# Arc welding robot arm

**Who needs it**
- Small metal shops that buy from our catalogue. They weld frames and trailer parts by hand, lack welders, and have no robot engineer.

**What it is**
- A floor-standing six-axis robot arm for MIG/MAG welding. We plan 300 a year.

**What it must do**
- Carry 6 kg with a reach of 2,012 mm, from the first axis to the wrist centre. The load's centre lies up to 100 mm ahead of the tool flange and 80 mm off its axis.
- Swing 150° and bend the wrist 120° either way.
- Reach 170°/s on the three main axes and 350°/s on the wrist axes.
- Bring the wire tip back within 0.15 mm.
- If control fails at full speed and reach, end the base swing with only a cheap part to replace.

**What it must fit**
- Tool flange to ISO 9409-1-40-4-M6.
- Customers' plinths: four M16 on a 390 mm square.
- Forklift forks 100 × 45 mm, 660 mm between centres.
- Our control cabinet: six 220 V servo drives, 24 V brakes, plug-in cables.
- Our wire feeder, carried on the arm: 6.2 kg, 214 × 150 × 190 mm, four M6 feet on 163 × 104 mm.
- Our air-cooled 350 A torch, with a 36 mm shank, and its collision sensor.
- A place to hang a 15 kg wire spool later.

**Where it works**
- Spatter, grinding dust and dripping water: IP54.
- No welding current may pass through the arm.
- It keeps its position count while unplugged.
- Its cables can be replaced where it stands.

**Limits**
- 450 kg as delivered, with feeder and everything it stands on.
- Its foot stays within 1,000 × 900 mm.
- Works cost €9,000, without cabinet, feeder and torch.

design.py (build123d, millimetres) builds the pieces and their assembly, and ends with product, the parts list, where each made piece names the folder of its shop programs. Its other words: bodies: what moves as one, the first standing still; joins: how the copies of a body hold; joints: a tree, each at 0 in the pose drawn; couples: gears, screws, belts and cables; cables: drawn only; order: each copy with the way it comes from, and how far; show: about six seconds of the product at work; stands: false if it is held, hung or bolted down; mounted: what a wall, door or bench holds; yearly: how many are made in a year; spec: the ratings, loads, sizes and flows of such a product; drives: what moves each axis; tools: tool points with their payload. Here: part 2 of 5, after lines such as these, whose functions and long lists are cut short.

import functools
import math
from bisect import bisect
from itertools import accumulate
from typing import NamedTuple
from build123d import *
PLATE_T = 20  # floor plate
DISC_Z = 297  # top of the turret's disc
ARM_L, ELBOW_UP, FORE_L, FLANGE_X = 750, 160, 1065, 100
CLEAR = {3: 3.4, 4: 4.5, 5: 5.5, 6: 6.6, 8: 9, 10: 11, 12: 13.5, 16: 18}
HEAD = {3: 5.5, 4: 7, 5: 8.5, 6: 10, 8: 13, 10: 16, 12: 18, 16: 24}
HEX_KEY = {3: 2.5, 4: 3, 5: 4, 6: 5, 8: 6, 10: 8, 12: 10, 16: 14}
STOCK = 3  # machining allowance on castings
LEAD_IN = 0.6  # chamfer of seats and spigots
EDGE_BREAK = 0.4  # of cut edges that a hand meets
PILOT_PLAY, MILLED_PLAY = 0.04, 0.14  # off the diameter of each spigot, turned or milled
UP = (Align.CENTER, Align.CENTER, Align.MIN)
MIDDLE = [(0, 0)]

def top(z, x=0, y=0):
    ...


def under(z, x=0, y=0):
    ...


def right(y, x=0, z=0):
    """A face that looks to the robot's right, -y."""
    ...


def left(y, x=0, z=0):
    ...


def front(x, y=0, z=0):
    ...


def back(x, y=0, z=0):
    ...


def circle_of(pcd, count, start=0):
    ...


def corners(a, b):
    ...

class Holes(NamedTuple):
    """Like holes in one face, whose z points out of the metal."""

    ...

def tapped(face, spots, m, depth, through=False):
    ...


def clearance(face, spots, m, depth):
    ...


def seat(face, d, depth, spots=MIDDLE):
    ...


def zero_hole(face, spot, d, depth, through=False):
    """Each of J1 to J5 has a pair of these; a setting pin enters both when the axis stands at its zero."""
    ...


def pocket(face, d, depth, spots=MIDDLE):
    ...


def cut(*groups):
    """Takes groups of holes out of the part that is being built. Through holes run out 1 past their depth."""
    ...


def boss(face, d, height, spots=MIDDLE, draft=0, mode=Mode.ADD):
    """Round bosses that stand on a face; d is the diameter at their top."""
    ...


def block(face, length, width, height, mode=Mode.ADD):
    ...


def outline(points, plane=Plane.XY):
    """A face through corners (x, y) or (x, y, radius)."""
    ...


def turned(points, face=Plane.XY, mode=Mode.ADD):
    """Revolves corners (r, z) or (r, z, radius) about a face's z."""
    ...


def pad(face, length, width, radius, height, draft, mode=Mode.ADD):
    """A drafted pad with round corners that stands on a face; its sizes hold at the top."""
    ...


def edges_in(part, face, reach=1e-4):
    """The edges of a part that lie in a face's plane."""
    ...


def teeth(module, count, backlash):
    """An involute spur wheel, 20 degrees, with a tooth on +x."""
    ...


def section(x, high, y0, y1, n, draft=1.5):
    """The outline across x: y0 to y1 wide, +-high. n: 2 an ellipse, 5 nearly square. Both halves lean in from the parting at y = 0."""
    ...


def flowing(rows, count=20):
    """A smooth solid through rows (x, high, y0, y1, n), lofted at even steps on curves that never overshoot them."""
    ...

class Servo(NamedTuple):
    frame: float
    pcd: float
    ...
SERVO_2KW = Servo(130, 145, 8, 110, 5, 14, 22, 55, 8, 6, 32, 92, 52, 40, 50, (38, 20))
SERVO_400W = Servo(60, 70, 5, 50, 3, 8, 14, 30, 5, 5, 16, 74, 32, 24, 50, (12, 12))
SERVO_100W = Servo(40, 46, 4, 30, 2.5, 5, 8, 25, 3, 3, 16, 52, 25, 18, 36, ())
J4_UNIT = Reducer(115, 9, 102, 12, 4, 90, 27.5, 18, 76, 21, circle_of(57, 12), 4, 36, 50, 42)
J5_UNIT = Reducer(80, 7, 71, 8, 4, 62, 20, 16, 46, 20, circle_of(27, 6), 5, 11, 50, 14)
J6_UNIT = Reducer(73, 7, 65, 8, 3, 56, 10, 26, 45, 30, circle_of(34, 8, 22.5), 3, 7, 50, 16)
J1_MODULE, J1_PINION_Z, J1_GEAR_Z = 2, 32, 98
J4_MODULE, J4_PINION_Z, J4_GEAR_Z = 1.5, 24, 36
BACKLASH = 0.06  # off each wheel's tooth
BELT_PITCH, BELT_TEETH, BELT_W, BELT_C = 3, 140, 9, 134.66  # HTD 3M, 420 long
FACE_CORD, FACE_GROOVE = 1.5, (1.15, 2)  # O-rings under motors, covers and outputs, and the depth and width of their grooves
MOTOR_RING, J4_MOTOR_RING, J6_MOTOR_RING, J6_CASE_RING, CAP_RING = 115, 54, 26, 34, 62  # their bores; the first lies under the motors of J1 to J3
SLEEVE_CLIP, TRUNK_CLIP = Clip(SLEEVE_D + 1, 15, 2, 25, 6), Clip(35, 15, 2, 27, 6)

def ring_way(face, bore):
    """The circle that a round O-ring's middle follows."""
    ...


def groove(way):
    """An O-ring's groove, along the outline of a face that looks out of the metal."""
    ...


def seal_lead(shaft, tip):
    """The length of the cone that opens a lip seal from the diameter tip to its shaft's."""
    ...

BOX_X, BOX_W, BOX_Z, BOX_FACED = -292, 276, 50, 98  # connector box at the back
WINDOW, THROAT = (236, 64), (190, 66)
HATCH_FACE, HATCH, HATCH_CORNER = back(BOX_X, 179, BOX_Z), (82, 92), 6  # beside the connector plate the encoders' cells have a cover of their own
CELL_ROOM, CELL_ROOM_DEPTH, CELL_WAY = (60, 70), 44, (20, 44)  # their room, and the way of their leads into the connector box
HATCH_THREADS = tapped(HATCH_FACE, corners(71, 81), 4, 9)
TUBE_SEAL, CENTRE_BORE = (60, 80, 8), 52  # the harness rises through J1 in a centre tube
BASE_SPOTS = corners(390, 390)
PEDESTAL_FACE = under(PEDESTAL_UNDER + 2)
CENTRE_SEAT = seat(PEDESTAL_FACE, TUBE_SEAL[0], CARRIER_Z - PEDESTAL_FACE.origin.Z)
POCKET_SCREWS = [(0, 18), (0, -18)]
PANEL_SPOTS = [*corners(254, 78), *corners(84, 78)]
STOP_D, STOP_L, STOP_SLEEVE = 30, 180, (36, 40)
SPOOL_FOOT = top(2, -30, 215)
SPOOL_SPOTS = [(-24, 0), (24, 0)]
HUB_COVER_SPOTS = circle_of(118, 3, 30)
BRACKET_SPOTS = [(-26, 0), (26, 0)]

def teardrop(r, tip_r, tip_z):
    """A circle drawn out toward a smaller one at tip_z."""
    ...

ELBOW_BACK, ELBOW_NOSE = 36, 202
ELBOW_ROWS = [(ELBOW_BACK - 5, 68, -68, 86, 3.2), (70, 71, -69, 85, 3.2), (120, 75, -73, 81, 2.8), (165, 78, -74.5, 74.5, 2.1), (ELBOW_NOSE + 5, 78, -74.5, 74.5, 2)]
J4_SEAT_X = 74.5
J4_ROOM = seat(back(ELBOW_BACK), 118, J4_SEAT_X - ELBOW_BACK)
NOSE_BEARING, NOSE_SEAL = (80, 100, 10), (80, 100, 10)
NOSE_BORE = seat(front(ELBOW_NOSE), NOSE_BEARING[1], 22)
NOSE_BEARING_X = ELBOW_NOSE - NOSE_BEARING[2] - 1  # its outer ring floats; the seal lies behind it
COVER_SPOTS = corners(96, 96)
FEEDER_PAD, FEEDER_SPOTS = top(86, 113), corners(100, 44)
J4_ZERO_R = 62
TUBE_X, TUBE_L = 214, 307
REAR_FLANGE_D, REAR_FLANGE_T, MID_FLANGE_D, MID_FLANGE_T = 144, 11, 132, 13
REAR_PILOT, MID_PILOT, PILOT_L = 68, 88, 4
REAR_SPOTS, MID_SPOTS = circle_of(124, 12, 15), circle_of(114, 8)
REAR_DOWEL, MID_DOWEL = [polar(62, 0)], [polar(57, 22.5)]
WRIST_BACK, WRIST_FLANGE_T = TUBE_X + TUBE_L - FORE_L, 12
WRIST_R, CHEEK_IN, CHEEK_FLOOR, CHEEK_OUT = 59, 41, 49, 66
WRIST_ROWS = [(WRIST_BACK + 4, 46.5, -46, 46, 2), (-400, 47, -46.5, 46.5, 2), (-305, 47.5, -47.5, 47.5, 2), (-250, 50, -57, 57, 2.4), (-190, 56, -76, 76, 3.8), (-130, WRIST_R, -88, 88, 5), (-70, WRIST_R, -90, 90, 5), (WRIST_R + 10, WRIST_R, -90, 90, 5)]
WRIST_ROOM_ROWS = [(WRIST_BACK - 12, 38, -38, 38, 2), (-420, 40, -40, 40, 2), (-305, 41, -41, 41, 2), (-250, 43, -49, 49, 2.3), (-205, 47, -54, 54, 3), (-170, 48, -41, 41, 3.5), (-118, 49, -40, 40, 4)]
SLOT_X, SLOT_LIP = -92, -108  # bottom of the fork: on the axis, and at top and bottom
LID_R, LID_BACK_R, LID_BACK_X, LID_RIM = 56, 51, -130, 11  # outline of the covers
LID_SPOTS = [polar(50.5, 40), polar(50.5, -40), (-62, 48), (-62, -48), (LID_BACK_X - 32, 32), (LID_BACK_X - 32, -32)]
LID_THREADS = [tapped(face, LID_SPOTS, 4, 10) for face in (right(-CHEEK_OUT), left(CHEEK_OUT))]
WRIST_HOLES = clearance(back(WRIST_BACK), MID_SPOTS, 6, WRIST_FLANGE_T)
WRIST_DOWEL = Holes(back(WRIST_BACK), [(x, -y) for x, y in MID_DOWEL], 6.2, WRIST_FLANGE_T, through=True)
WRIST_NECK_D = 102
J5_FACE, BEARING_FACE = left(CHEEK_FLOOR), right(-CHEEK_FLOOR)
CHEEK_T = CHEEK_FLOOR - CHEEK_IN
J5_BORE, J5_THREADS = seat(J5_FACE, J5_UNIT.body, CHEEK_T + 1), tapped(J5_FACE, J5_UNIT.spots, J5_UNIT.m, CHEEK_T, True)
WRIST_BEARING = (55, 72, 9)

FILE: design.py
CHEEK_BORE = seat(BEARING_FACE, WRIST_BEARING[1], CHEEK_T + 1)  # the outer ring floats in it; the J5 reducer alone sets the body sideways
HOLDER_FACE, HOLDER_SPOTS = right(-CHEEK_FLOOR, -97), [(24, 20), (24, -20)]  # the motors of J5 and J6 are plugged in here, under the cover
HOLDER_THREADS = tapped(HOLDER_FACE, HOLDER_SPOTS, 4, CHEEK_T, True)
WRIST_EARTH = tapped(right(-CHEEK_FLOOR, -124, -31), MIDDLE, 4, 8)  # its face stays bare
J5_ZERO_X = 50.5
CHEEK_ZERO = zero_hole(right(-CHEEK_OUT), (J5_ZERO_X, 0), 4, CHEEK_OUT - CHEEK_IN, True)
J5_MOTOR_FACE, PLATE_SPOTS = left(CHEEK_FLOOR, -BELT_C), [(10, 31), (10, -31), (30, 31), (30, -31)]
MOTOR_WINDOW = [(29.5, 25), (-26, 25), (-33.5, 9), (-33.5, -9), (-26, -25), (29.5, -25)]  # for the J5 motor, and for the leads of both motors
PLATE_THREADS = tapped(J5_MOTOR_FACE, PLATE_SPOTS, 4, 8)
STAY_FACE, STAY_SPOTS = top(53, -144, 45), [(-19, 0), (-5, 0)]  # over the far cheek, so that the torch swings past it
STAY_FLAT, STAY_THREADS = (78, 20), tapped(STAY_FACE, STAY_SPOTS, 5, 13)
PAD_XS, PAD_Z, PAD_RADII = (-438, -367), 55, (12, 36)  # two pads on the neck for the user's fittings
PAD_THREADS = [tapped(top(PAD_Z, x), [(0, 23), (0, -23)], 6, 10) for x in PAD_XS]


def lid_outline(inset=0):
    """The covers' outline, x along the forearm."""
    return Rot(0, 0, 90) * teardrop(LID_R - inset, LID_BACK_R - inset, -LID_BACK_X)


@functools.cache
def wrist_body():
    """The outside as cast, before the fork is cored: flange, neck and flare, with a pocket in each cheek."""
    flange = MID_FLANGE_D / 2 + 2
    with BuildPart() as wrist:
        add(flowing(WRIST_ROWS, 32))
        for face in (right(-CHEEK_OUT - STOCK), left(CHEEK_OUT + STOCK)):
            block(face, 800, 200, 40, Mode.SUBTRACT)
        with BuildPart(mode=Mode.INTERSECT):
            block(back(0), 200, 200, 600)
            for face in (right(0), left(0)):
                boss(face, 2 * WRIST_R - 3, 80, draft=1.5)
        turned([(0, -7.5), (35, -7.5), (flange, -1.6), (flange, WRIST_FLANGE_T + 1.5), (53, WRIST_FLANGE_T + 3), (44, WRIST_FLANGE_T + 12), (0, WRIST_FLANGE_T + 12)], front(WRIST_BACK))
        for side, way in ((right, -1), (left, 1)):
            loft([side(way * y) * lid_outline(LID_RIM + g) for y, g in ((CHEEK_FLOOR + 2, 0.4), (CHEEK_OUT + STOCK + 1, -0.4))], ruled=True, mode=Mode.SUBTRACT)
        for x in PAD_XS:
            with BuildSketch(top(PAD_Z + 2, x)):
                Ellipse(*PAD_RADII)
            extrude(amount=-32)
    return wrist.part


@functools.cache
def wrist_rooms():
    """The cored neck and motor room with a window into each cheek, and the fork's slot."""
    with BuildPart() as neck:
        add(flowing(WRIST_ROOM_ROWS, 24))
        extrude(outline([(-122, -42), (SLOT_X - 18, -42, 3), (SLOT_X - 9, -16, 30), (SLOT_X - 9, 16, 30), (SLOT_X - 18, 42, 3), (-122, 42)], right(32)), 64)
        extrude(outline([(x + LID_BACK_X - 65, z, 14) for x, z in corners(36, 56)], right(CHEEK_OUT - 8)), 2 * CHEEK_OUT - 16)
        extrude(outline([(x - BELT_C, z, 8) for x, z in MOTOR_WINDOW], right(CHEEK_FLOOR + 4)), 2 * CHEEK_FLOOR + 8)
    with BuildPart() as slot:
        with BuildSketch(right(0)):
            with BuildLine():
                bottom = ThreePointArc((SLOT_LIP - 6, WRIST_R + 8), (SLOT_X, 0), (SLOT_LIP - 6, -WRIST_R - 8))
                Polyline(bottom @ 1, (WRIST_R + 8, -WRIST_R - 8), (WRIST_R + 8, WRIST_R + 8), bottom @ 0)
            make_face()
        extrude(amount=CHEEK_IN, both=True)
        fillet([e for e in slot.edges().filter_by(GeomType.CIRCLE)], 5)
    return neck.part, slot.part


def make_wrist_housing():
    flange, pilot, c = MID_FLANGE_D / 2, (MID_PILOT - MILLED_PLAY) / 2, LEAD_IN
    with BuildPart() as wrist:
        add(wrist_body())
        add(wrist_rooms(), mode=Mode.SUBTRACT)
        turned([(0, -PILOT_L), (pilot - c, -PILOT_L), (pilot, c - PILOT_L), (pilot, 0), (flange, 0), (flange, WRIST_FLANGE_T), (WRIST_NECK_D / 2, WRIST_FLANGE_T), (WRIST_NECK_D / 2, 18), (90, 18), (90, -20), (0, -20)], front(WRIST_BACK), Mode.SUBTRACT)
        for side, way in ((right, -1), (left, 1)):
            block(side(way * CHEEK_OUT), 800, 200, STOCK + 1, Mode.SUBTRACT)
            extrude(side(way * CHEEK_FLOOR) * lid_outline(LID_RIM + 1), 4, mode=Mode.SUBTRACT)
        for holes in PAD_THREADS:
            block(holes.face, 64, 80, 3, Mode.SUBTRACT)
        with BuildSketch(STAY_FACE):
            SlotOverall(*STAY_FLAT)
        extrude(amount=WRIST_R, mode=Mode.SUBTRACT)
        cut(*LID_THREADS, WRIST_HOLES, WRIST_DOWEL, J5_BORE, J5_THREADS, CHEEK_BORE, CHEEK_ZERO, HOLDER_THREADS, WRIST_EARTH, PLATE_THREADS, STAY_THREADS, *PAD_THREADS)
    return wrist.part


# ---------------------------------------------------------------- floor plate and fittings of the base
FLOOR_BACK, FLOOR_FRONT, FLOOR_W, ANCHOR_D = -340, 505, 760, 22
ANCHOR_SPOTS = [(x, y) for x in (FLOOR_BACK + 45, FLOOR_FRONT - 45) for y in (45 - FLOOR_W / 2, FLOOR_W / 2 - 45)]
FLOOR_THREADS = tapped(top(0), BASE_SPOTS, 16, PLATE_T, True)
FORK_W, FORK_H, FORK_L, FORK_WALL, FORK_R = 160, 80, 80, 5, 10  # box tube
FORK_HOLES = clearance(under(0), POCKET_SCREWS, 12, FORK_WALL)
FORK_ACCESS = Holes(top(FORK_W), POCKET_SCREWS, 20, FORK_WALL, through=True)  # for the key
PANEL_W, PANEL_H, PANEL_T = 268, 92, 4
GASKET_T, GASKET_FITTED = 1, 0.8
PANEL_FACE = back(BOX_X - GASKET_FITTED, 0, BOX_Z)
SOCKET_Y, SOCKET_W, SOCKET_T, SOCKET_BACK = -12, 43, 4, 22
SOCKETS = {"Power": (-46, 140), "Encoder": (76, 80)}  # place and length: bulkhead housings for heavy connectors, sizes 24 B and 6 B
SOCKET_THREADS = [tapped(top(PANEL_T, x, SOCKET_Y), corners(length - 10, 32), 4, PANEL_T, True) for x, length in SOCKETS.values()]
PANEL_EARTH = tapped(under(0, -98, 21), MIDDLE, 6, PANEL_T, True)  # the face round it stays bare
SHELF_X, SHELF_END, SHELF_Y, SHELF_Z, SHELF_TOP, SHELF_T = PANEL_FACE.origin.X, -126, (-56, 44), 20, 41, 3
SHELF_HOLES = clearance(front(SHELF_X + SHELF_T, 0, 34), [(-46, 0), (34, 0)], 4, SHELF_T)
SHELF_THREADS = tapped(top(PANEL_T, 0, BOX_Z - SHELF_HOLES.face.origin.Z), SHELF_HOLES.spots, 4, PANEL_T, True)
PANEL_TAPS = [*SOCKET_THREADS, PANEL_EARTH, SHELF_THREADS]
BOARD_W, BOARD_H, BOARD_T, BOARD_CORNER, STANDOFF_L, HATCH_T = 56, 66, 1.6, 4.5, 8, 3
CELL_X, CELL_Y = 11, 4
CELL_SPOTS = [(x, CELL_Y + y) for x, y in corners(2 * CELL_X, 16.95)]  # pegs of the two cell holders
BOARD_SPOTS, BOARD_PLUG_Y = corners(BOARD_W - 9, BOARD_H - 9), -28.5
BOARD_PLUGS = {"J1 encoder": (-13.5, 1), "J2 encoder": (-6, 1), "C": (7.5, 4)}  # for each encoder cable: the place of its plug, and its battery pairs
BOARD_THREADS = tapped(under(0), BOARD_SPOTS, 3, HATCH_T, True)
TRUNK_THREAD = tapped(top(SHELF_Z + SHELF_T, SHELF_END - 12, TRUNK_CLIP.reach), MIDDLE, TRUNK_CLIP.m, SHELF_T, True)
CENTRE_L, CENTRE_PRESS = DISC_Z - 6 - PLATE_T - PEDESTAL_FACE.origin.Z, 0.05
CENTRE_TRACK, CENTRE_FIT = (TUBE_SEAL[0] - PILOT_PLAY) / 2, (TUBE_SEAL[0] + CENTRE_PRESS) / 2
CENTRE_TIP = 56
CENTRE_OUTSIDE = [(CENTRE_TIP / 2, CENTRE_L), (CENTRE_TRACK, CENTRE_L - seal_lead(TUBE_SEAL[0], CENTRE_TIP)), (CENTRE_TRACK, CENTRE_SEAT.depth + 1), (CENTRE_FIT, CENTRE_SEAT.depth), (CENTRE_FIT, 0), (32, 0), (32, -3)]
CENTRE_MOUTH = 1.2  # chamfers for the cables
STOP_OUTSIDE = [(STOP_D / 2 - 1.5, STOP_L), (STOP_D / 2 - 0.05, STOP_L - 1.45), (STOP_D / 2 - 0.05, 1.45), (STOP_D / 2 - 1.5, 0)]


def make_floor_plate():
    with BuildPart() as plate:
        with BuildSketch():
            with Locations(((FLOOR_BACK + FLOOR_FRONT) / 2, 0)):
                RectangleRounded(FLOOR_FRONT - FLOOR_BACK, FLOOR_W, 10)
            with Locations(*ANCHOR_SPOTS):
                Circle(ANCHOR_D / 2, mode=Mode.SUBTRACT)
        extrude(amount=-PLATE_T)
        chamfer(edges_in(plate.part, top(0)), EDGE_BREAK)
        cut(FLOOR_THREADS)
    return plate.part


def make_fork_pocket():
    with BuildPart() as tube:
        with BuildSketch(front(0, 0, FORK_W / 2)):
            RectangleRounded(FORK_H, FORK_W, FORK_R)
            RectangleRounded(FORK_H - 2 * FORK_WALL, FORK_W - 2 * FORK_WALL, FORK_R - FORK_WALL, mode=Mode.SUBTRACT)
        extrude(amount=FORK_L / 2, both=True)
        cut(FORK_HOLES, FORK_ACCESS)
    return tube.part


def panel_outline(*openings):
    with BuildSketch() as sketch:
        RectangleRounded(PANEL_W, PANEL_H, 6)
        with Locations(*PANEL_SPOTS):
            Circle(CLEAR[5] / 2, mode=Mode.SUBTRACT)
        add(openings, mode=Mode.SUBTRACT)
    return sketch.face()


def make_connector_plate():
    sheet = panel_outline(*[outline([(x + a, SOCKET_Y + b, 2) for a, b in corners(length - 28, 35)]) for x, length in SOCKETS.values()])
    with BuildPart() as plate:
        extrude(sheet, PANEL_T)
        cut(*PANEL_TAPS)
    return plate.part


def make_connector_gasket():
    sheet = panel_outline(outline([(x, y, 10) for x, y in corners(WINDOW[0] + 2, WINDOW[1] + 2)]))
    with BuildPart() as gasket:
        extrude(sheet, GASKET_T)
    return gasket.part


def make_battery_board():  # two 3.6 V lithium cells keep the encoders' turn counts
    with BuildPart() as board:
        with BuildSketch():
            RectangleRounded(BOARD_W, BOARD_H, BOARD_CORNER)
            with Locations(*BOARD_SPOTS, *CELL_SPOTS):
                Circle(1.6, mode=Mode.SUBTRACT)
        extrude(amount=BOARD_T)
    return board.part


def make_battery_cover():  # it comes off with the board behind it
    with BuildPart() as cover:
        with BuildSketch():
            RectangleRounded(*HATCH, HATCH_CORNER)
        extrude(amount=HATCH_T)
        cut(clearance(top(HATCH_T), HATCH_THREADS.spots, HATCH_THREADS.d, HATCH_T), BOARD_THREADS)
    return cover.part


def make_battery_gasket():
    with BuildPart() as gasket:
        with BuildSketch():
            RectangleRounded(*HATCH, HATCH_CORNER)
            RectangleRounded(*CELL_ROOM, HATCH_CORNER, mode=Mode.SUBTRACT)
        extrude(amount=GASKET_T)
        cut(clearance(top(GASKET_T), HATCH_THREADS.spots, HATCH_THREADS.d, GASKET_T))
    return gasket.part


def make_harness_shelf():  # it comes out with the connector plate and brings the harness's clip; the slack loop pays out behind it
    x, z, t = SHELF_X, SHELF_Z, SHELF_T
    with BuildPart() as shelf:
        extrude(outline([(x, SHELF_TOP), (x, z, 2 * t), (SHELF_END, z), (SHELF_END, z + t), (x + t, z + t, t), (x + t, SHELF_TOP)], right(SHELF_Y[1])), SHELF_Y[1] - SHELF_Y[0])
        cut(SHELF_HOLES, TRUNK_THREAD)
    return shelf.part


def make_centre_tube():  # keeps the harness off the J1 drive and the grease in it
    r, c = CENTRE_BORE / 2, CENTRE_MOUTH
    with BuildPart() as tube:
        turned([*CENTRE_OUTSIDE, (r + c, -3), (r, c - 3), (r, CENTRE_L - c), (r + c, CENTRE_L)])
    return tube.part


def make_stop_pin():
    """The J1 stop. It bears the drive's peak torque unbent. A swing at full speed and reach, 700 J,
    bends it by 25 degrees at 23 to 30 kN, which the post bears unharmed; the pin is then renewed."""
    with BuildPart() as pin:
        turned([(0, STOP_L), *STOP_OUTSIDE, (0, 0)])
    return pin.part


# ---------------------------------------------------------------- gears
class Pinion(NamedTuple):
    """Lengths count from the flange of its motor."""

    motor: Servo
    module: float
    count: int
    hub: float
    start: float
    shoulder: float
    end: float
    screw_m: int
    screw_z: float

    @property
    def key_top(self):
        return self.motor.shaft / 2 + 0.4 * self.motor.key

    @property
    def thread(self):
        return tapped(front(self.hub / 2, 0, self.screw_z), MIDDLE, self.screw_m, self.hub / 2 - self.motor.shaft / 2, True)


J1_PINION = Pinion(SERVO_2KW, J1_MODULE, J1_PINION_Z, 44, 14, 34, 54, 6, 27)
J4_PINION = Pinion(SERVO_400W, J4_MODULE, J4_PINION_Z, 28, 9, 20, 34, 4, 15.5)
J1_GEAR_W, J1_GEAR_WEB, J1_GEAR_BORE, J1_GEAR_RECESS, J1_GEAR_UP = 17, 9, 76, 168, 32
J1_GEAR_SPOTS = circle_of(96, 6)
J1_GEAR_HOLES = clearance(top(J1_GEAR_WEB), J1_GEAR_SPOTS, 8, J1_GEAR_WEB)
J4_CENTRES = J4_MODULE * (J4_PINION_Z + J4_GEAR_Z) / 2
J4_INPUT_D, J4_INPUT_BORE, J4_INPUT_END, J4_INPUT_SPOTS = 42, 29, 33.5, circle_of(35.5, 6)
J4_GEAR_W, J4_GEAR_WEB = 14, 12
J4_GEAR_HOLES = clearance(under(0), J4_INPUT_SPOTS, 3, J4_GEAR_WEB)


def pinion(p):
    with BuildPart() as gear:
        extrude(top(p.shoulder) * teeth(p.module, p.count, BACKLASH), p.end - p.shoulder, dir=(0, 0, 1))
        boss(top(p.start), p.hub, p.shoulder - p.start)
        cut(seat(under(p.start), p.motor.shaft, p.end - p.start))
        block(top(p.start, (p.key_top + 0.2) / 2), p.key_top + 0.2, p.motor.key, p.end - p.start, Mode.SUBTRACT)  # DIN 6885 keyway
        cut(p.thread)
    return gear.part


def make_j1_pinion():
    return pinion(J1_PINION)


def make_j4_pinion():
    return pinion(J4_PINION)


def make_j1_centre_gear():
    with BuildPart() as gear:
        extrude(teeth(J1_MODULE, J1_GEAR_Z, BACKLASH), J1_GEAR_W, dir=(0, 0, 1))
        turned([(0, J1_GEAR_WEB), (J1_GEAR_RECESS / 2 - 3, J1_GEAR_WEB), (J1_GEAR_RECESS / 2, J1_GEAR_W), (0, J1_GEAR_W)], mode=Mode.SUBTRACT)
        cut(seat(under(0), J1_GEAR_BORE, J1_GEAR_WEB), J1_GEAR_HOLES)
    return gear.part


def make_j4_gear():
    with BuildPart() as gear:
        extrude(teeth(J4_MODULE, J4_GEAR_Z, BACKLASH), J4_GEAR_W, dir=(0, 0, 1))
        cut(seat(top(J4_GEAR_W), J4_INPUT_D, J4_GEAR_W - J4_GEAR_WEB), pocket(top(J4_GEAR_W), J4_INPUT_BORE, J4_GEAR_W), J4_GEAR_HOLES)
    return gear.part


# ---------------------------------------------------------------- spool bracket, in the turret's x and z
SPOOL_Y, SPOOL_T, POST_T, SPOOL_BEND = 184, 5, 8, 15
SPOOL_ARM = [(-438, 228, 3), (-414, 274, 22), (-368, 279, 60), (-186, 214, 12), (-148, 231, 8), (-112, 186, 8), (-206, 120, 8), (-243, 141, 30)]
SPOOL_ARM_SPOTS = [(-213, 155), (-155, 195)]
SPOOL_FOOT_X, SPOOL_FOOT_Y, SPOOL_KNEE = (-68, 8), 228, 34
SPOOL_POST = [(SPOOL_FOOT_X[1], SPOOL_KNEE, 10), (-148, 222, 12), (-238, 152, 12), (SPOOL_FOOT_X[0], SPOOL_KNEE, 10)]
SPOOL_ARM_HOLES = clearance(top(SPOOL_T), SPOOL_ARM_SPOTS, 8, SPOOL_T)
SPINDLE_HOLE = clearance(top(SPOOL_T), [(-290, 220)], 12, SPOOL_T)  # for the spindle of a spool of 300, which hangs on the outside
SPOOL_POST_HOLES = clearance(right(SPOOL_Y), SPOOL_ARM_SPOTS, 8, POST_T)
SPOOL_FOOT_HOLES = clearance(SPOOL_FOOT.offset(POST_T), SPOOL_SPOTS, 8, POST_T)


def make_spool_arm():
    with BuildPart() as arm:
        extrude(outline(SPOOL_ARM), SPOOL_T)
        chamfer(edges_in(arm.part, top(0)) + edges_in(arm.part, top(SPOOL_T)), EDGE_BREAK)
        cut(SPOOL_ARM_HOLES, SPINDLE_HOLE)
    return arm.part


def make_spool_post():
    (x0, x1), z, t, r = SPOOL_FOOT_X, SPOOL_FOOT.origin.Z, POST_T, SPOOL_BEND
    with BuildPart() as post:
        extrude(outline([(x0, z + t + r + 1), (x1, z + t + r + 1), *SPOOL_POST], right(SPOOL_Y + t)), t)
        extrude(outline([(SPOOL_Y, z + t + r + 1), (SPOOL_Y, z, r + t), (SPOOL_FOOT_Y, z), (SPOOL_FOOT_Y, z + t), (SPOOL_Y + t, z + t, r), (SPOOL_Y + t, z + t + r + 1)], front(x0)), x1 - x0)
        cut(SPOOL_POST_HOLES, SPOOL_FOOT_HOLES)
    return post.part


# ---------------------------------------------------------------- fittings of the lower arm
HUB_COVER_D, HUB_COVER_T = 134, 2
BRACKET_T, BRACKET_CLIP = 6, (SLEEVE_CLIP.reach, -40)
BRACKET_CLIP_THREADS = tapped(top(BRACKET_T), [BRACKET_CLIP], 6, BRACKET_T, True)


def make_hub_cover():
    with BuildPart() as cover:
        Cylinder(HUB_COVER_D / 2, HUB_COVER_T, align=UP)
        cut(clearance(top(HUB_COVER_T), HUB_COVER_SPOTS, 4, HUB_COVER_T))
    return cover.part


def make_harness_bracket():
    with BuildPart() as bracket:
        extrude(outline([(36, 11, 4), (-36, 11, 4), (-36, -14, 4), (-28, -22, 4), (-28, -30, 4), (-36, -32, 2), (-36, -50, 4), (36, -50, 4), (36, -32, 2), (28, -30, 4), (28, -22, 4), (36, -14, 4)]), BRACKET_T)
        cut(clearance(top(BRACKET_T), BRACKET_SPOTS, 6, BRACKET_T), BRACKET_CLIP_THREADS)
    return bracket.part


# ---------------------------------------------------------------- J4: gear cover, hollow shaft and guard tube
COVER_EDGE, COVER_FLOOR, COVER_PILOT_L = 10, 12, 2
J4_MOTOR_FACE = back(0, J4_CENTRES)
J4_MOTOR_SEAT = seat(J4_MOTOR_FACE, SERVO_400W.pilot, SERVO_400W.pilot_l + 0.5)
J4_MOTOR_THREADS = tapped(J4_MOTOR_FACE, SERVO_400W.spots, SERVO_400W.m, 8.5)
J4_PINION_HOLE = pocket(J4_MOTOR_FACE, 41, COVER_FLOOR + 1)
COVER_ROOMS = [pocket(front(ELBOW_BACK + COVER_PILOT_L, y), d, ELBOW_BACK + COVER_PILOT_L - COVER_FLOOR) for y, d in ((0, 104), (J4_CENTRES, 46))]
J4_MOTOR_GROOVE = ring_way(J4_MOTOR_FACE, J4_MOTOR_RING)
GUARD_SEAL, GUARD_TIP, GUARD_BORE = (25, 40, 7), 22.4, 20
GUARD_SEAL_SEAT, GUARD_HOLE = seat(front(COVER_FLOOR), GUARD_SEAL[1], GUARD_SEAL[2]), pocket(front(COVER_FLOOR), 24, COVER_FLOOR + 1)
COVER_HOLES, COVER_SINKS = clearance(front(ELBOW_BACK), COVER_SPOTS, 5, ELBOW_BACK), pocket(back(0), 9.5, 10, COVER_SPOTS)
J4_GREASE_PORTS = tapped(back(0), [(-36, 0), (0, 42)], 10, COVER_FLOOR, True)  # inlet and outlet
ENTRY_THREADS = tapped(back(0), [(0, 26), (0, -26)], 4, 8)  # the sealed entry of the wrist's leads
J4_UNIT_X = J4_SEAT_X - J4_UNIT.flange
SHAFT_X = J4_UNIT_X + J4_UNIT.out_z
SHAFT_L, SHAFT_FLANGE_T, SHAFT_FLOOR = TUBE_X - SHAFT_X, 9, 10
SHAFT_R, TRACK_R = (NOSE_BEARING[0] + 0.01) / 2, (NOSE_SEAL[0] - PILOT_PLAY) / 2  # k5 for the bearing, h8 for the seal
TRACK_Z, JOURNAL_Z, SHOULDER_Z = ELBOW_NOSE - NOSE_BORE.depth - SHAFT_X - 4, NOSE_BEARING_X - SHAFT_X, NOSE_BEARING_X + NOSE_BEARING[2] - SHAFT_X
SHAFT_OUTSIDE = [(39, -2), (39.5, -1.5), (39.5, TRACK_Z - 2), (TRACK_R, TRACK_Z), (TRACK_R, JOURNAL_Z - 1), (SHAFT_R, JOURNAL_Z), (SHAFT_R, SHOULDER_Z), (42, SHOULDER_Z)]
SHAFT_OUTSIDE += [(42, SHAFT_L - SHAFT_FLANGE_T), (REAR_FLANGE_D / 2 - 1, SHAFT_L - SHAFT_FLANGE_T), (REAR_FLANGE_D / 2, SHAFT_L - SHAFT_FLANGE_T + 1)]
SHAFT_RIM = [(REAR_FLANGE_D / 2 - EDGE_BREAK, SHAFT_L), (REAR_FLANGE_D / 2, SHAFT_L - EDGE_BREAK)]
SHAFT_BORES = [seat(top(SHAFT_L), REAR_PILOT, SHAFT_L - SHAFT_FLOOR), seat(under(-2), J4_UNIT.out_d, 2), pocket(top(SHAFT_FLOOR), GUARD_SEAL[0], SHAFT_FLOOR)]
SHAFT_HOLES = clearance(under(0), J4_UNIT.out_spots, J4_UNIT.out_m, SHAFT_FLOOR)
SHAFT_THREADS = tapped(top(SHAFT_L), REAR_SPOTS, 6, SHAFT_FLANGE_T, True)
SHAFT_DOWEL = Holes(top(SHAFT_L), REAR_DOWEL, 6.2, SHAFT_FLANGE_T, through=True)
SHAFT_ZERO = zero_hole(top(SHAFT_L), (0, J4_ZERO_R), 6, SHAFT_FLANGE_T, True)
GUARD_BACK, GUARD_PRESS = COVER_FLOOR - GUARD_SEAL[2] - 1 - SHAFT_X, 0.04
GUARD_OUTSIDE = [(GUARD_TIP / 2, GUARD_BACK), (12.5, GUARD_BACK + seal_lead(GUARD_SEAL[0], GUARD_TIP)), (12.5, -1), (12.5 + GUARD_PRESS / 2, 0), (12.5 + GUARD_PRESS / 2, SHAFT_FLOOR), (15, SHAFT_FLOOR), (15, SHAFT_FLOOR + 3)]


def cover_outline():
    return Face(section(0, *ELBOW_ROWS[0][1:]))


@functools.cache
def cover_groove():
    """The way of the cover's O-ring, round both gear rooms."""
    with BuildSketch(front(ELBOW_BACK)) as sketch:
        Circle(J4_ROOM.d / 2 + 2.5)
        with Locations((J4_CENTRES, 0)):
            Circle(COVER_ROOMS[1].d / 2 + 3)
        fillet([v for v in vertices() if abs(v.Y) > 1], 10)
    return sketch.sketch.face()


def make_gear_cover():
    with BuildPart() as cover:
        extrude(cover_outline(), ELBOW_BACK, dir=(1, 0, 0))
        fillet(edges_in(cover.part, back(0)), COVER_EDGE)
        boss(front(ELBOW_BACK), J4_ROOM.d - MILLED_PLAY, COVER_PILOT_L)
        cut(*COVER_ROOMS)
        cut(J4_MOTOR_SEAT, J4_MOTOR_THREADS, J4_PINION_HOLE, GUARD_SEAL_SEAT, GUARD_HOLE, COVER_HOLES, COVER_SINKS, J4_GREASE_PORTS, ENTRY_THREADS)
        groove(J4_MOTOR_GROOVE)
        groove(cover_groove())
    return cover.part


def make_j4_shaft():
    with BuildPart() as shaft:
        turned([(0, -2), *SHAFT_OUTSIDE, *SHAFT_RIM[::-1], (0, SHAFT_L)])
        cut(*SHAFT_BORES, SHAFT_HOLES, SHAFT_THREADS, SHAFT_DOWEL, SHAFT_ZERO)
    return shaft.part


def make_guard_tube():  # keeps the wrist's leads off the J4 drive
    with BuildPart() as tube:
        turned([(0, GUARD_BACK), *GUARD_OUTSIDE, (0, SHAFT_FLOOR + 3)])
        cut(seat(under(GUARD_BACK), GUARD_BORE, 50), seat(top(SHAFT_FLOOR + 3), GUARD_BORE, 60))
    return tube.part


# ---------------------------------------------------------------- wrist
LID_H, LID_TOP, LID_GRIP, LID_STOCK = 18, 4, 7, 2
BELT_LID_H = LID_H + J5_UNIT.behind  # the far cover takes the J5 reducer and its belt
LID_EDGES = {LID_H: 9, BELT_LID_H: 5}
MOTOR_PLATE_T, PULLEY_Y = 4, 58 + J5_UNIT.behind
MOTOR_PLATE_THREADS = tapped(top(MOTOR_PLATE_T), SERVO_100W.spots, SERVO_100W.m, MOTOR_PLATE_T, True)
BODY_W, BODY_H, BODY_CORNER = 76, 72, 16  # tilting body
BODY_BACK, BODY_STEP, BODY_NOSE, BODY_NOSE_D = -30, 44, 80, 78

J6_MOTOR_X, J6_UNIT_X, J5_OUT_Y = 36, 58, 36
MOTOR_ROOM = pocket(back(BODY_BACK), 56, J6_MOTOR_X - BODY_BACK)
J6_MOTOR_SEAT = seat(back(J6_MOTOR_X), SERVO_100W.pilot, SERVO_100W.pilot_l + FACE_GROOVE[0])  # the motor's pilot presses an O-ring on its floor
J6_FLOOR_X = J6_UNIT_X - J6_UNIT.behind - 0.1  # the O-ring in the reducer's back bears on this floor, inside the motor's screws
J6_SHAFT_HOLE, J6_GREASE_ROOM = pocket(back(J6_MOTOR_X), 22, J6_FLOOR_X - J6_MOTOR_X), pocket(front(J6_FLOOR_X), 31, 6)
J6_PORT_FACES = [top(BODY_H / 2 - 1, BODY_STEP), under(1 - BODY_H / 2, BODY_STEP)]  # grease inlet and outlet of J6
J6_PORTS = [(pocket(face.offset(5), 9, 5), tapped(face, MIDDLE, 5, 6), Holes(face, MIDDLE, 3, 21, through=True)) for face in J6_PORT_FACES]
J6_MOTOR_THREADS = tapped(front(J6_FLOOR_X), SERVO_100W.spots, SERVO_100W.m, J6_FLOOR_X - J6_MOTOR_X, True)
J6_ROOM = seat(front(BODY_NOSE), J6_UNIT.od + 0.6, BODY_NOSE - J6_UNIT_X)
J6_BORE, J6_THREADS = seat(front(J6_UNIT_X), J6_UNIT.body, J6_UNIT_X - J6_FLOOR_X), tapped(front(J6_UNIT_X), J6_UNIT.spots, J6_UNIT.m, 7)
J5_OUT_SEAT = seat(left(BODY_W / 2), J5_UNIT.out_d, BODY_W / 2 - J5_OUT_Y)
J5_OUT_GRIP = 7
J5_OUT_HOLES = clearance(left(J5_OUT_Y), J5_UNIT.out_spots, J5_UNIT.out_m, J5_OUT_GRIP + 3)
J5_SCREW_ROOM = seat(right(-BODY_W / 2), 38, BODY_W / 2 + J5_OUT_Y - J5_OUT_GRIP)
TRUNNION_THREADS = tapped(J5_SCREW_ROOM.face, circle_of(46, 4, 45), 4, 10)
BODY_ZERO = zero_hole(right(-BODY_NOSE_D / 2), (J5_ZERO_X, 0), 4, 5)
MARK_W, MARK_DEPTH = 2, 1  # J6 stands at its zero when the notches in nose and flange are in line
CAP_SPOTS, CAP_L, CAP_EDGE = corners(56, 52), 36, 10
CAP_THREADS = tapped(back(BODY_BACK), CAP_SPOTS, 3, 8)
CAP_ROOM, CAP_GROOVE = pocket(under(0), MOTOR_ROOM.d, CAP_L - 4), ring_way(under(0), CAP_RING)
CAP_HOLES, CAP_SINKS = clearance(under(0), CAP_SPOTS, 3, 12), pocket(top(CAP_L), 6.5, CAP_L - 10, CAP_SPOTS)
TRUNNION_L, TRUNNION_SHOULDER, TRUNNION_PILOT_L, TRUNNION_HOLE = 12, 2.5, 3, 30  # from the body's side
TRUNNION_R = (WRIST_BEARING[0] + 0.01) / 2  # k5
TRUNNION_PILOT = (J5_SCREW_ROOM.d - 0.3) / 2  # loose, so that the bearing finds its bore before the screws are tightened
TRUNNION_OUTSIDE = [(TRUNNION_R - 0.5, TRUNNION_L), (TRUNNION_R, TRUNNION_L - 0.5), (TRUNNION_R, TRUNNION_SHOULDER), (29.5, TRUNNION_SHOULDER), (29.5, 0)]
TRUNNION_BACK = [(TRUNNION_PILOT, 0), (TRUNNION_PILOT, 0.5 - TRUNNION_PILOT_L), (TRUNNION_PILOT - 0.5, -TRUNNION_PILOT_L)]
TRUNNION_HOLES = clearance(top(TRUNNION_L), TRUNNION_THREADS.spots, 4, TRUNNION_L)
TRUNNION_BORES = [seat(top(TRUNNION_L), TRUNNION_HOLE, TRUNNION_L), seat(under(-TRUNNION_PILOT_L), TRUNNION_HOLE, TRUNNION_PILOT_L)]
LEAD_D, FLYING_D, FLYING_BEND, LEAD_GRIP = 6, 4.5, 14, 4.2  # the small motors' cables; the flying leads of J5 and J6, their least radius, and the gaps that pinch them
REEL_FACE, REEL_SPOTS = Plane((0, 0, TRUNNION_L), (0, -1, 0), (0, 0, 1)), circle_of(46, 2)  # the leads leave the reel's barrel on this face's x
REEL_THREADS = tapped(REEL_FACE, REEL_SPOTS, 3, 7)
REEL_D, REEL_FLOOR, REEL_T, REEL_H, REEL_LEG_D, REEL_GRIP = 80, 18, 2.5, 29, 9, 6  # reel and cradles end clear of the cover, whose inside stays as cast
BARREL_R, BARREL_T, BARREL_WRAP, CURL_WRAP = 16, 2.2, 246, 135  # the barrel's wall is a spiral: one end curls in, and the leads run out round it
CURL_R = FLYING_BEND - FLYING_D / 2
CURL_X = BARREL_R - CURL_R
COUPLING_L, COUPLING_BODY, COUPLING_H, COUPLING_W, CONTACT_D = 46, 30, 16, {"power": 12, "encoder": 16}, 2
HOLDER_T, HOLDER_W, HOLDER_FRONT, CRADLE_L, CRADLE_T, CRADLE_PLAY, CRADLE_BARB = 3, 74, 40, 12, 1.6, 0.1, 0.6
CRADLES = {(5, "power"): (-29, HOLDER_T), (5, "encoder"): (-10.5, HOLDER_T), (6, "encoder"): (10.5, 12), (6, "power"): (29, 12)}  # place across the holder, and height of the bed
JAW_L, JAW_W = 10, 10  # the jaws that hold the coil's fixed end
STAY_T, STAY_D, STAY_H, STAY_LEGS = 5, 6, 75, [(5, 0), (21, 0)]
STAY_SOCKETS = Holes(top(STAY_T), STAY_LEGS, STAY_D + 0.3, STAY_T, through=True)  # the stay is TIG welded into them


def lid_body(height):
    with BuildPart() as lid:
        loft([top(z) * lid_outline(g) for z, g in ((-LID_STOCK, -0.1), (height, 0.9))], ruled=True)
        fillet(edges_in(lid.part, top(height)), LID_EDGES[height])
    return lid.part


def lid_room(height):
    with BuildPart() as room:
        loft([top(z) * lid_outline(LID_RIM + g) for z, g in ((-LID_STOCK, -0.1), (height - LID_TOP, 0.9))], ruled=True)
        fillet(edges_in(room.part, top(height - LID_TOP)), 3)
    return room.part


def lid_holes(height):
    """Screw holes and their counterbores."""
    return clearance(under(0), LID_SPOTS, 4, LID_GRIP + 2), pocket(top(height), 7.5, height - LID_GRIP, LID_SPOTS)


def cheek_cover(height):
    with BuildPart() as lid:
        add(lid_body(height))
        add(lid_room(height), mode=Mode.SUBTRACT)
        block(under(0), 500, 200, STOCK, Mode.SUBTRACT)
        cut(*lid_holes(height))
    return lid.part


def make_wrist_cover():
    return cheek_cover(LID_H)


def make_belt_cover():
    return cheek_cover(BELT_LID_H)


def make_wrist_gasket():
    with BuildPart() as gasket:
        extrude(lid_outline(0.5), GASKET_T)
        extrude(lid_outline(LID_RIM), GASKET_T, mode=Mode.SUBTRACT)
        cut(clearance(top(GASKET_T), LID_SPOTS, 4, GASKET_T))
    return gasket.part


def make_motor_plate():  # its slots tighten the belt
    with BuildPart() as plate:
        with BuildSketch():
            add(outline([(39, 37, 3), (1, 37, 3), (-26, 22, 8), (-26, -22, 8), (1, -37, 3), (39, -37, 3)]))
            Circle(SERVO_100W.pilot / 2 + 0.2, mode=Mode.SUBTRACT)
            with Locations(*PLATE_SPOTS):
                SlotCenterToCenter(4, CLEAR[4], mode=Mode.SUBTRACT)
        extrude(amount=MOTOR_PLATE_T)
        cut(MOTOR_PLATE_THREADS)
    return plate.part


def make_tilting_body():
    with BuildPart() as body:
        with BuildSketch(front(BODY_BACK)):
            RectangleRounded(BODY_W, BODY_H, BODY_CORNER)
        extrude(amount=BODY_STEP - BODY_BACK)
        boss(front(BODY_STEP), BODY_NOSE_D, BODY_NOSE - BODY_STEP)
        cut(MOTOR_ROOM, J6_ROOM, J6_BORE, J6_MOTOR_SEAT, J6_SHAFT_HOLE, J6_GREASE_ROOM, J6_MOTOR_THREADS, J6_THREADS, CAP_THREADS)
        cut(*J6_PORTS[0], *J6_PORTS[1])
        cut(J5_OUT_SEAT, J5_OUT_HOLES, J5_SCREW_ROOM, TRUNNION_THREADS, BODY_ZERO)
        block(back(BODY_NOSE, 0, BODY_NOSE_D / 2), MARK_W, 8, MARK_DEPTH, Mode.SUBTRACT)
    return body.part


def make_motor_cap():
    with BuildPart() as cap:
        with BuildSketch():
            RectangleRounded(BODY_W, BODY_H, BODY_CORNER)
        extrude(amount=CAP_L)
        fillet(edges_in(cap.part, top(CAP_L)), CAP_EDGE)
        cut(CAP_ROOM, CAP_HOLES, CAP_SINKS)
        groove(CAP_GROOVE)
    return cap.part


def make_trunnion():  # turns with the tilting body, on flange sealant, carries its bearing and lets the J6 leads out
    with BuildPart() as trunnion:
        turned([(0, TRUNNION_L), *TRUNNION_OUTSIDE, *TRUNNION_BACK, (0, -TRUNNION_PILOT_L)])
        cut(*TRUNNION_BORES, TRUNNION_HOLES, REEL_THREADS)
    return trunnion.part


def make_lead_reel():
    """Stands on the trunnion. The J6 leads rise through its floor, are pinched between the two ends
    of the barrel's wall, run out along a tangent, and coil on the floor like a clock spring."""
    inside = BARREL_R - BARREL_T
    with BuildPart() as reel:
        with BuildSketch(top(REEL_FLOOR)):
            Circle(REEL_D / 2)
            with BuildSketch(mode=Mode.SUBTRACT):
                Circle(inside - 0.2)
                with Locations((0, -inside - 6)):
                    Rectangle(2 * BARREL_R, 2 * inside, mode=Mode.SUBTRACT)
                fillet(vertices(), 2)
        extrude(amount=-REEL_T)
        with BuildSketch(top(REEL_FLOOR)):
            with BuildLine() as wall:
                CenterArc((CURL_X, 0), CURL_R - BARREL_T / 2, -CURL_WRAP, CURL_WRAP)
                CenterArc((0, 0), BARREL_R - BARREL_T / 2, 0, BARREL_WRAP)
            SlotArc(wall.wire(), BARREL_T)
        extrude(amount=REEL_H - REEL_FLOOR)
        boss(top(0), REEL_LEG_D, REEL_FLOOR - REEL_T, REEL_SPOTS)
        cut(pocket(top(REEL_FLOOR), HEAD[3] + 0.7, REEL_FLOOR - REEL_GRIP, REEL_SPOTS), clearance(top(REEL_GRIP), REEL_SPOTS, 3, REEL_GRIP))
    return reel.part


def make_coupling_holder():
    """Four cradles, into which the couplings snap between two stops, and two jaws for the leads of J6."""
    stop = COUPLING_BODY / 2 + 0.2
    with BuildPart() as holder:
        pad(top(0, (HOLDER_FRONT - stop - 2) / 2), HOLDER_FRONT + stop + 2, HOLDER_W, 2, HOLDER_T, 0)
        for (axis, kind), (y, bed) in CRADLES.items():
            side, lip = COUPLING_W[kind] / 2 + CRADLE_PLAY, bed + COUPLING_H
            hook = [(side, 0), (side, lip), (side - CRADLE_PLAY - CRADLE_BARB, lip + 0.5), (side, lip + 2), (side + CRADLE_T, lip + 2), (side + CRADLE_T, 0)]
            extrude(outline([(-stop - 2, 1), (stop + 2, 1), (stop + 2, bed + 2), (stop, bed + 2), (stop, bed), (-stop, bed), (-stop, bed + 2), (-stop - 2, bed + 2)], right(y)), side - 1, both=True)
            for way in (1, -1):
                extrude(outline([(way * u, z) for u, z in hook], front(0, y)), CRADLE_L / 2, both=True)
            if axis == 6:
                jaws, lead = top(0, HOLDER_FRONT - JAW_L / 2, y), bed + COUPLING_H / 2
                pad(jaws, JAW_L, JAW_W, 1.4, lead - FLYING_D / 2, 0)
                for way in (1, -1):
                    pad(top(0, jaws.origin.X, y + way * (JAW_W + LEAD_GRIP) / 4), JAW_L, (JAW_W - LEAD_GRIP) / 2, 1.4, lead + FLYING_D, 0)
        cut(clearance(top(HOLDER_T), HOLDER_SPOTS, HOLDER_THREADS.d, HOLDER_T))
    return holder.part


def make_stay_foot():
    with BuildPart() as foot:
        with BuildSketch():
            with Locations((1, 0)):
                RectangleRounded(56, STAY_FLAT[1] - 2, 4)
        extrude(amount=STAY_T)
        cut(clearance(top(STAY_T), STAY_SPOTS, 5, STAY_T), STAY_SOCKETS)
    return foot.part


def make_hose_stay():
    (a, _), (b, _) = STAY_LEGS
    with BuildPart() as stay:
        with BuildLine(Plane.XZ) as path:
            Line((a, 0), (a, STAY_H - 10))
            ThreePointArc((a, STAY_H - 10), ((a + b) / 2, STAY_H - 10 + (b - a) / 2), (b, STAY_H - 10))
            Line((b, STAY_H - 10), (b, 0))
        with BuildSketch(top(0, a)):
            Circle(STAY_D / 2)
        sweep(path=path.line)
    return stay.part


# ---------------------------------------------------------------- tool flange and torch mount; z = 0 is the flange's face
FLANGE_D, FLANGE_T, RIM_D, RIM_L = 56, FLANGE_X - J6_UNIT_X - J6_UNIT.out_z, 50 - 0.02, 7  # the rim is 50 h8
TOOL_SPOTS, TOOL_DOWEL = circle_of(40, 4, 45), [(20, 0)]  # ISO 9409-1-40-4-M6
FLANGE_OUTSIDE = [(FLANGE_D / 2 - 0.5, -FLANGE_T - 2), (FLANGE_D / 2, -FLANGE_T - 1.5), (FLANGE_D / 2, -RIM_L), (RIM_D / 2, -RIM_L), (RIM_D / 2, -0.5), (RIM_D / 2 - 0.5, 0)]
FLANGE_RECESS, FLANGE_SEAT = seat(top(0), 25, 6), seat(under(-FLANGE_T - 2), J6_UNIT.out_d, 2)
FLANGE_SINKS = pocket(top(0), 6, 5.5, J6_UNIT.out_spots)  # they lie outside the 25 H7 recess
FLANGE_MARK = pocket(top(-RIM_L), MARK_W, 4, [(FLANGE_D / 2, 0)])
FLANGE_HOLES = clearance(top(-FLANGE_SINKS.depth), J6_UNIT.out_spots, J6_UNIT.out_m, FLANGE_T - FLANGE_SINKS.depth)
FLANGE_THREADS, FLANGE_DOWEL = tapped(top(0), TOOL_SPOTS, 6, 8), Holes(top(0), TOOL_DOWEL, 6, 7, "reamed")
MOUNT_D, ADAPTER_T, INSULATOR_T, MOUNT_PILOT = 60, 18, 14, 25
INSULATOR_SPOTS, SENSOR_SPOTS = circle_of(46, 4), circle_of(46, 4, 45)  # no screw reaches from the adapter to the sensor
SENSOR_Z, SENSOR_END, STEM_END = ADAPTER_T + INSULATOR_T, 108, 136


def spigot(length, play=PILOT_PLAY):
    r = (MOUNT_PILOT - play) / 2
    return [(r - 0.5, -length), (r, 0.5 - length), (r, 0)]


ADAPTER_OUTSIDE = [*spigot(5), (MOUNT_D / 2 - 0.5, 0), (MOUNT_D / 2, 0.5), (MOUNT_D / 2, ADAPTER_T)]
ADAPTER_RECESS = seat(top(ADAPTER_T), MOUNT_PILOT, 3)
ADAPTER_HOLES, ADAPTER_SINKS = clearance(top(ADAPTER_T), TOOL_SPOTS, 6, ADAPTER_T), pocket(top(ADAPTER_T), 11, 8, TOOL_SPOTS)
ADAPTER_THREADS, ADAPTER_DOWEL = tapped(top(ADAPTER_T), INSULATOR_SPOTS, 4, 9), Holes(under(0), TOOL_DOWEL, 6.1, 6)
INSULATOR_OUTSIDE = [*spigot(2.5, MILLED_PLAY), (MOUNT_D / 2, 0), (MOUNT_D / 2, INSULATOR_T)]
INSULATOR_RECESS, INSULATOR_THREADS = seat(top(INSULATOR_T), MOUNT_PILOT, 3), tapped(top(INSULATOR_T), SENSOR_SPOTS, 4, INSULATOR_T, True)
INSULATOR_HOLES, INSULATOR_SINKS = clearance(top(INSULATOR_T), INSULATOR_SPOTS, 4, INSULATOR_T), pocket(top(INSULATOR_T), 8, 7, INSULATOR_SPOTS)
TORCH_X, TORCH_D, CLAMP_Z, CLAMP_H, CLAMP_D = 103, 36, 184, 36, 52
TORCH_ARM_W, TORCH_ARM_T = 30, 11
TORCH_ARM = [(-19, STEM_END), (21, STEM_END, 6), (58, CLAMP_Z - TORCH_ARM_T, 6), (77, CLAMP_Z - TORCH_ARM_T), (77, CLAMP_Z), (52, CLAMP_Z, 6), (15, STEM_END + TORCH_ARM_T, 6), (-19, STEM_END + TORCH_ARM_T)]
STEM_SPOTS, CLAMP_SPOTS = [(0, 9), (0, -9)], [(68, 8), (68, -8)]
TORCH_ARM_HOLES = [clearance(under(STEM_END), STEM_SPOTS, 5, TORCH_ARM_T), clearance(top(CLAMP_Z), CLAMP_SPOTS, 5, TORCH_ARM_T)]
STEM_DOWELS, CLAMP_DOWELS, PIN_D, PIN_L = [(9, 0), (-9, 0)], [(63, 0), (73, 0)], 3, 16  # with the torch's key they bring the wire tip back
DIAMOND_D, DIAMOND_LAND, DIAMOND_SHANK, DIAMOND_L = 2.98, 0.6, 2, PIN_L + 0.8  # the second pin of each pair has a thinner shank and a diamond head, whose lands stand across the line of the pair
TORCH_ARM_PAIRS = ((under(STEM_END), STEM_DOWELS), (top(CLAMP_Z), CLAMP_DOWELS))
TORCH_ARM_DOWELS = [Holes(face, spots[:1], PIN_D, TORCH_ARM_T, "reamed", True) for face, spots in TORCH_ARM_PAIRS]
TORCH_ARM_DIAMONDS = [Holes(face, spots[1:], DIAMOND_SHANK, TORCH_ARM_T, "reamed", True) for face, spots in TORCH_ARM_PAIRS]
CLAMP_DOWEL_HOLES = Holes(under(0, -TORCH_X), CLAMP_DOWELS, PIN_D, PIN_L - TORCH_ARM_T + 1, "reamed")
TORCH_KEY_W, TORCH_KEY_TOP = 4, TORCH_D / 2 + 2
CLAMP_LUG, CLAMP_LUG_W, CLAMP_SLIT, CLAMP_SCREW_Y = 39, 24, 2, -31
CLAMP_THREADS = tapped(under(0, -TORCH_X), CLAMP_SPOTS, 5, 11)
CLAMP_HOLE = Holes(front(CLAMP_LUG_W / 2, CLAMP_SCREW_Y, CLAMP_H / 2), MIDDLE, CLEAR[6], (CLAMP_LUG_W - CLAMP_SLIT) / 2 - 0.5, through=True)
CLAMP_THREAD = tapped(CLAMP_HOLE.face, MIDDLE, 6, CLAMP_LUG_W, True)
CLAMP_SET_THREAD = tapped(left(CLAMP_D / 2, 0, CLAMP_H / 2), MIDDLE, 6, (CLAMP_D - TORCH_D) / 2, True)


def make_tool_flange():
    with BuildPart() as flange:
        turned([(0, -FLANGE_T - 2), *FLANGE_OUTSIDE, (0, 0)])
        cut(FLANGE_RECESS, FLANGE_SEAT, FLANGE_SINKS, FLANGE_HOLES, FLANGE_THREADS, FLANGE_DOWEL, FLANGE_MARK)
    return flange.part


def make_sensor_adapter():
    with BuildPart() as adapter:
        turned([(0, ADAPTER_OUTSIDE[0][1]), *ADAPTER_OUTSIDE, (0, ADAPTER_T)])
        cut(ADAPTER_RECESS, ADAPTER_HOLES, ADAPTER_SINKS, ADAPTER_THREADS, ADAPTER_DOWEL)
    return adapter.part


def make_insulating_disc():
    with BuildPart() as disc:
        turned([(0, -2.5), *INSULATOR_OUTSIDE, (0, INSULATOR_T)])
        cut(INSULATOR_RECESS, INSULATOR_HOLES, INSULATOR_SINKS, INSULATOR_THREADS)
    return disc.part


def make_torch_arm():
    with BuildPart() as arm:
        extrude(outline(TORCH_ARM, right(0)), TORCH_ARM_W / 2, both=True)
        cut(*TORCH_ARM_HOLES, *TORCH_ARM_DOWELS, *TORCH_ARM_DIAMONDS)
    return arm.part


def clamp_outline():
    with BuildSketch() as sketch:
        Circle(CLAMP_D / 2)
        with Locations((-22, 0)):
            RectangleRounded(44, TORCH_ARM_W, 3)
        with Locations((0, -CLAMP_LUG / 2)):
            RectangleRounded(CLAMP_LUG_W, CLAMP_LUG, 3)
        fillet([v for v in sketch.vertices() if abs(math.hypot(v.X, v.Y) - CLAMP_D / 2) < 0.01 and (abs(abs(v.Y) - TORCH_ARM_W / 2) < 0.01 or abs(abs(v.X) - CLAMP_LUG_W / 2) < 0.01)], 4.5)
    return sketch.face()


def make_torch_clamp():
    shape = clamp_outline()
    with BuildPart() as clamp:
        extrude(shape, CLAMP_H, dir=(0, 0, 1))
        cut(seat(top(CLAMP_H), TORCH_D, CLAMP_H), CLAMP_THREADS, CLAMP_HOLE, CLAMP_THREAD, CLAMP_SET_THREAD, CLAMP_DOWEL_HOLES)
        block(top(0, (TORCH_KEY_TOP + 0.2) / 2), TORCH_KEY_TOP + 0.2, TORCH_KEY_W, CLAMP_H, Mode.SUBTRACT)
        block(top(0, 0, -CLAMP_LUG / 2), CLAMP_SLIT, CLAMP_LUG, CLAMP_H, Mode.SUBTRACT)
    return clamp.part


# ---------------------------------------------------------------- feeder mount, in the elbow's frame
TRAY_W, TRAY_PLAY = 144, 0.3  # between the skirts
MOUNT_BACK, MOUNT_FRONT, MOUNT_W, MOUNT_Z, MOUNT_T = 48, 204, TRAY_W - TRAY_PLAY, FEEDER_PAD.origin.Z, 25
TRAY_BACK, TRAY_FRONT, TRAY_T, TRAY_BEND, TRAY_SKIRT, TRAY_Z = -85, 165, 3, 3, 19, MOUNT_Z + MOUNT_T
TRAY_HOLE_XS, TRAY_SCREW_Z = range(-53, 150, 25), 98.5  # the row of holes lets the feeder be set further forward
TRAY_SCREW_XS = TRAY_HOLE_XS[5::3]
FOOT_SPOTS = [(x, y) for x in (-45, 118) for y in (-52, 52)]
MOUNT_HOLES, MOUNT_SINKS = clearance(FEEDER_PAD.offset(MOUNT_T), FEEDER_SPOTS, 8, MOUNT_T), pocket(FEEDER_PAD.offset(MOUNT_T), 15, 12, FEEDER_SPOTS)
MOUNT_RELIEFS = pocket(top(TRAY_Z), 15, 8, FOOT_SPOTS[2:])
MOUNT_THREADS = [tapped(face, [(x, 0) for x in TRAY_SCREW_XS], 6, 12) for face in (right(-MOUNT_W / 2, 0, TRAY_SCREW_Z), left(MOUNT_W / 2, 0, TRAY_SCREW_Z))]
MOUNT_CHAMFER = 2.5  # clears the tray's bends
FEEDER_BACK, FEEDER_FRONT, FEEDER_W, FEEDER_Z, FEEDER_H = -82, 132, 150, TRAY_Z + TRAY_T + 23, 190
EURO_Z = 216


def make_feeder_plate():
    with BuildPart() as plate:
        block(top(MOUNT_Z, (MOUNT_BACK + MOUNT_FRONT) / 2), MOUNT_FRONT - MOUNT_BACK, MOUNT_W, MOUNT_T)
        chamfer(plate.edges().filter_by(Axis.X).group_by(Axis.Z)[-1], MOUNT_CHAMFER)
        cut(MOUNT_HOLES, MOUNT_SINKS, MOUNT_RELIEFS, *MOUNT_THREADS)
    return plate.part


def make_feeder_tray():
    w, t, r, low = TRAY_W / 2, TRAY_T, TRAY_BEND, TRAY_Z - TRAY_SKIRT
    with BuildPart() as tray:
        extrude(outline([(w, low), (w + t, low), (w + t, TRAY_Z + t, r + t), (-w - t, TRAY_Z + t, r + t), (-w - t, low), (-w, low), (-w, TRAY_Z, r), (w, TRAY_Z, r)], front(TRAY_BACK)), TRAY_FRONT - TRAY_BACK)
        cut(clearance(top(TRAY_Z + t), FOOT_SPOTS, 6, t), *[clearance(holes.face.offset(t + TRAY_PLAY / 2), [(x, 0) for x in TRAY_HOLE_XS], 6, t) for holes in MOUNT_THREADS])
    return tray.part


# ---------------------------------------------------------------- standard parts
@functools.cache
def make_screw(m, length):
    """ISO 4762."""
    r, h, tip = HEAD[m] / 2, m, min(0.12 * m, 0.6)
    with BuildPart() as screw:
        turned([(0, -length), (m / 2 - tip, -length), (m / 2, tip - length), (m / 2, 0), (r, 0), (r, 0.9 * h), (r - 0.09 * h, h), (0, h)])
        with BuildSketch(top(h)):
            RegularPolygon(HEX_KEY[m] / 2, 6, major_radius=False)
        extrude(amount=-0.55 * h, mode=Mode.SUBTRACT)
    return screw.part


@functools.cache
def make_button_screw(m, length):
    """ISO 7380."""
    with BuildPart() as screw:
        turned([(0, -length), (m / 2, -length), (m / 2, 0), (0.95 * m, 0), (0.95 * m, 0.1 * m), (0.75 * m, 0.36 * m), (0.4 * m, 0.55 * m), (0, 0.55 * m)])
        with BuildSketch(top(0.55 * m)):
            RegularPolygon(0.31 * m, 6, major_radius=False)
        extrude(amount=-0.33 * m, mode=Mode.SUBTRACT)
    return screw.part


@functools.cache
def make_set_screw(m, length):
    """ISO 4026."""
    with BuildPart() as screw:
        turned([(0, -length), (0.38 * m, -length), (m / 2, 0.12 * m - length), (m / 2, 0), (0, 0)])
        with BuildSketch():
            RegularPolygon(m / 4, 6, major_radius=False)
        extrude(amount=-0.4 * length, mode=Mode.SUBTRACT)
    return screw.part


@functools.cache
def make_screw_plug(m, length):  # its sealing ring is drawn as part of the collar
    with BuildPart() as plug:
        boss(under(0), m, length)
        boss(top(0), m + 5, 4)
        with BuildSketch(top(4)):
            RegularPolygon(m / 4, 6, major_radius=False)
        extrude(amount=-6, mode=Mode.SUBTRACT)
    return plug.part


@functools.cache
def make_nut(m, flats, height):
    """ISO 4032."""
    with BuildPart() as nut:
        with BuildSketch():
            RegularPolygon(flats / 2, 6, major_radius=False)
        extrude(amount=height)
        turned([(m / 2, 0), (flats / 2 - 0.1, 0), (0.6 * flats, 0.1 * m), (0.6 * flats, height - 0.1 * m), (flats / 2 - 0.1, height), (m / 2, height)], mode=Mode.INTERSECT)
    return nut.part


@functools.cache
def make_ring(bore, outside, thickness):
    """A washer, or a plain ring."""
    with BuildPart() as ring:
        turned([(bore / 2, 0), (outside / 2, 0), (outside / 2, thickness), (bore / 2, thickness)])
    return ring.part


@functools.cache
def make_dowel(d, length):
    with BuildPart() as pin:
        Cylinder(d / 2, length, align=UP)
        chamfer(pin.edges().filter_by(GeomType.CIRCLE), d / 10)
    return pin.part
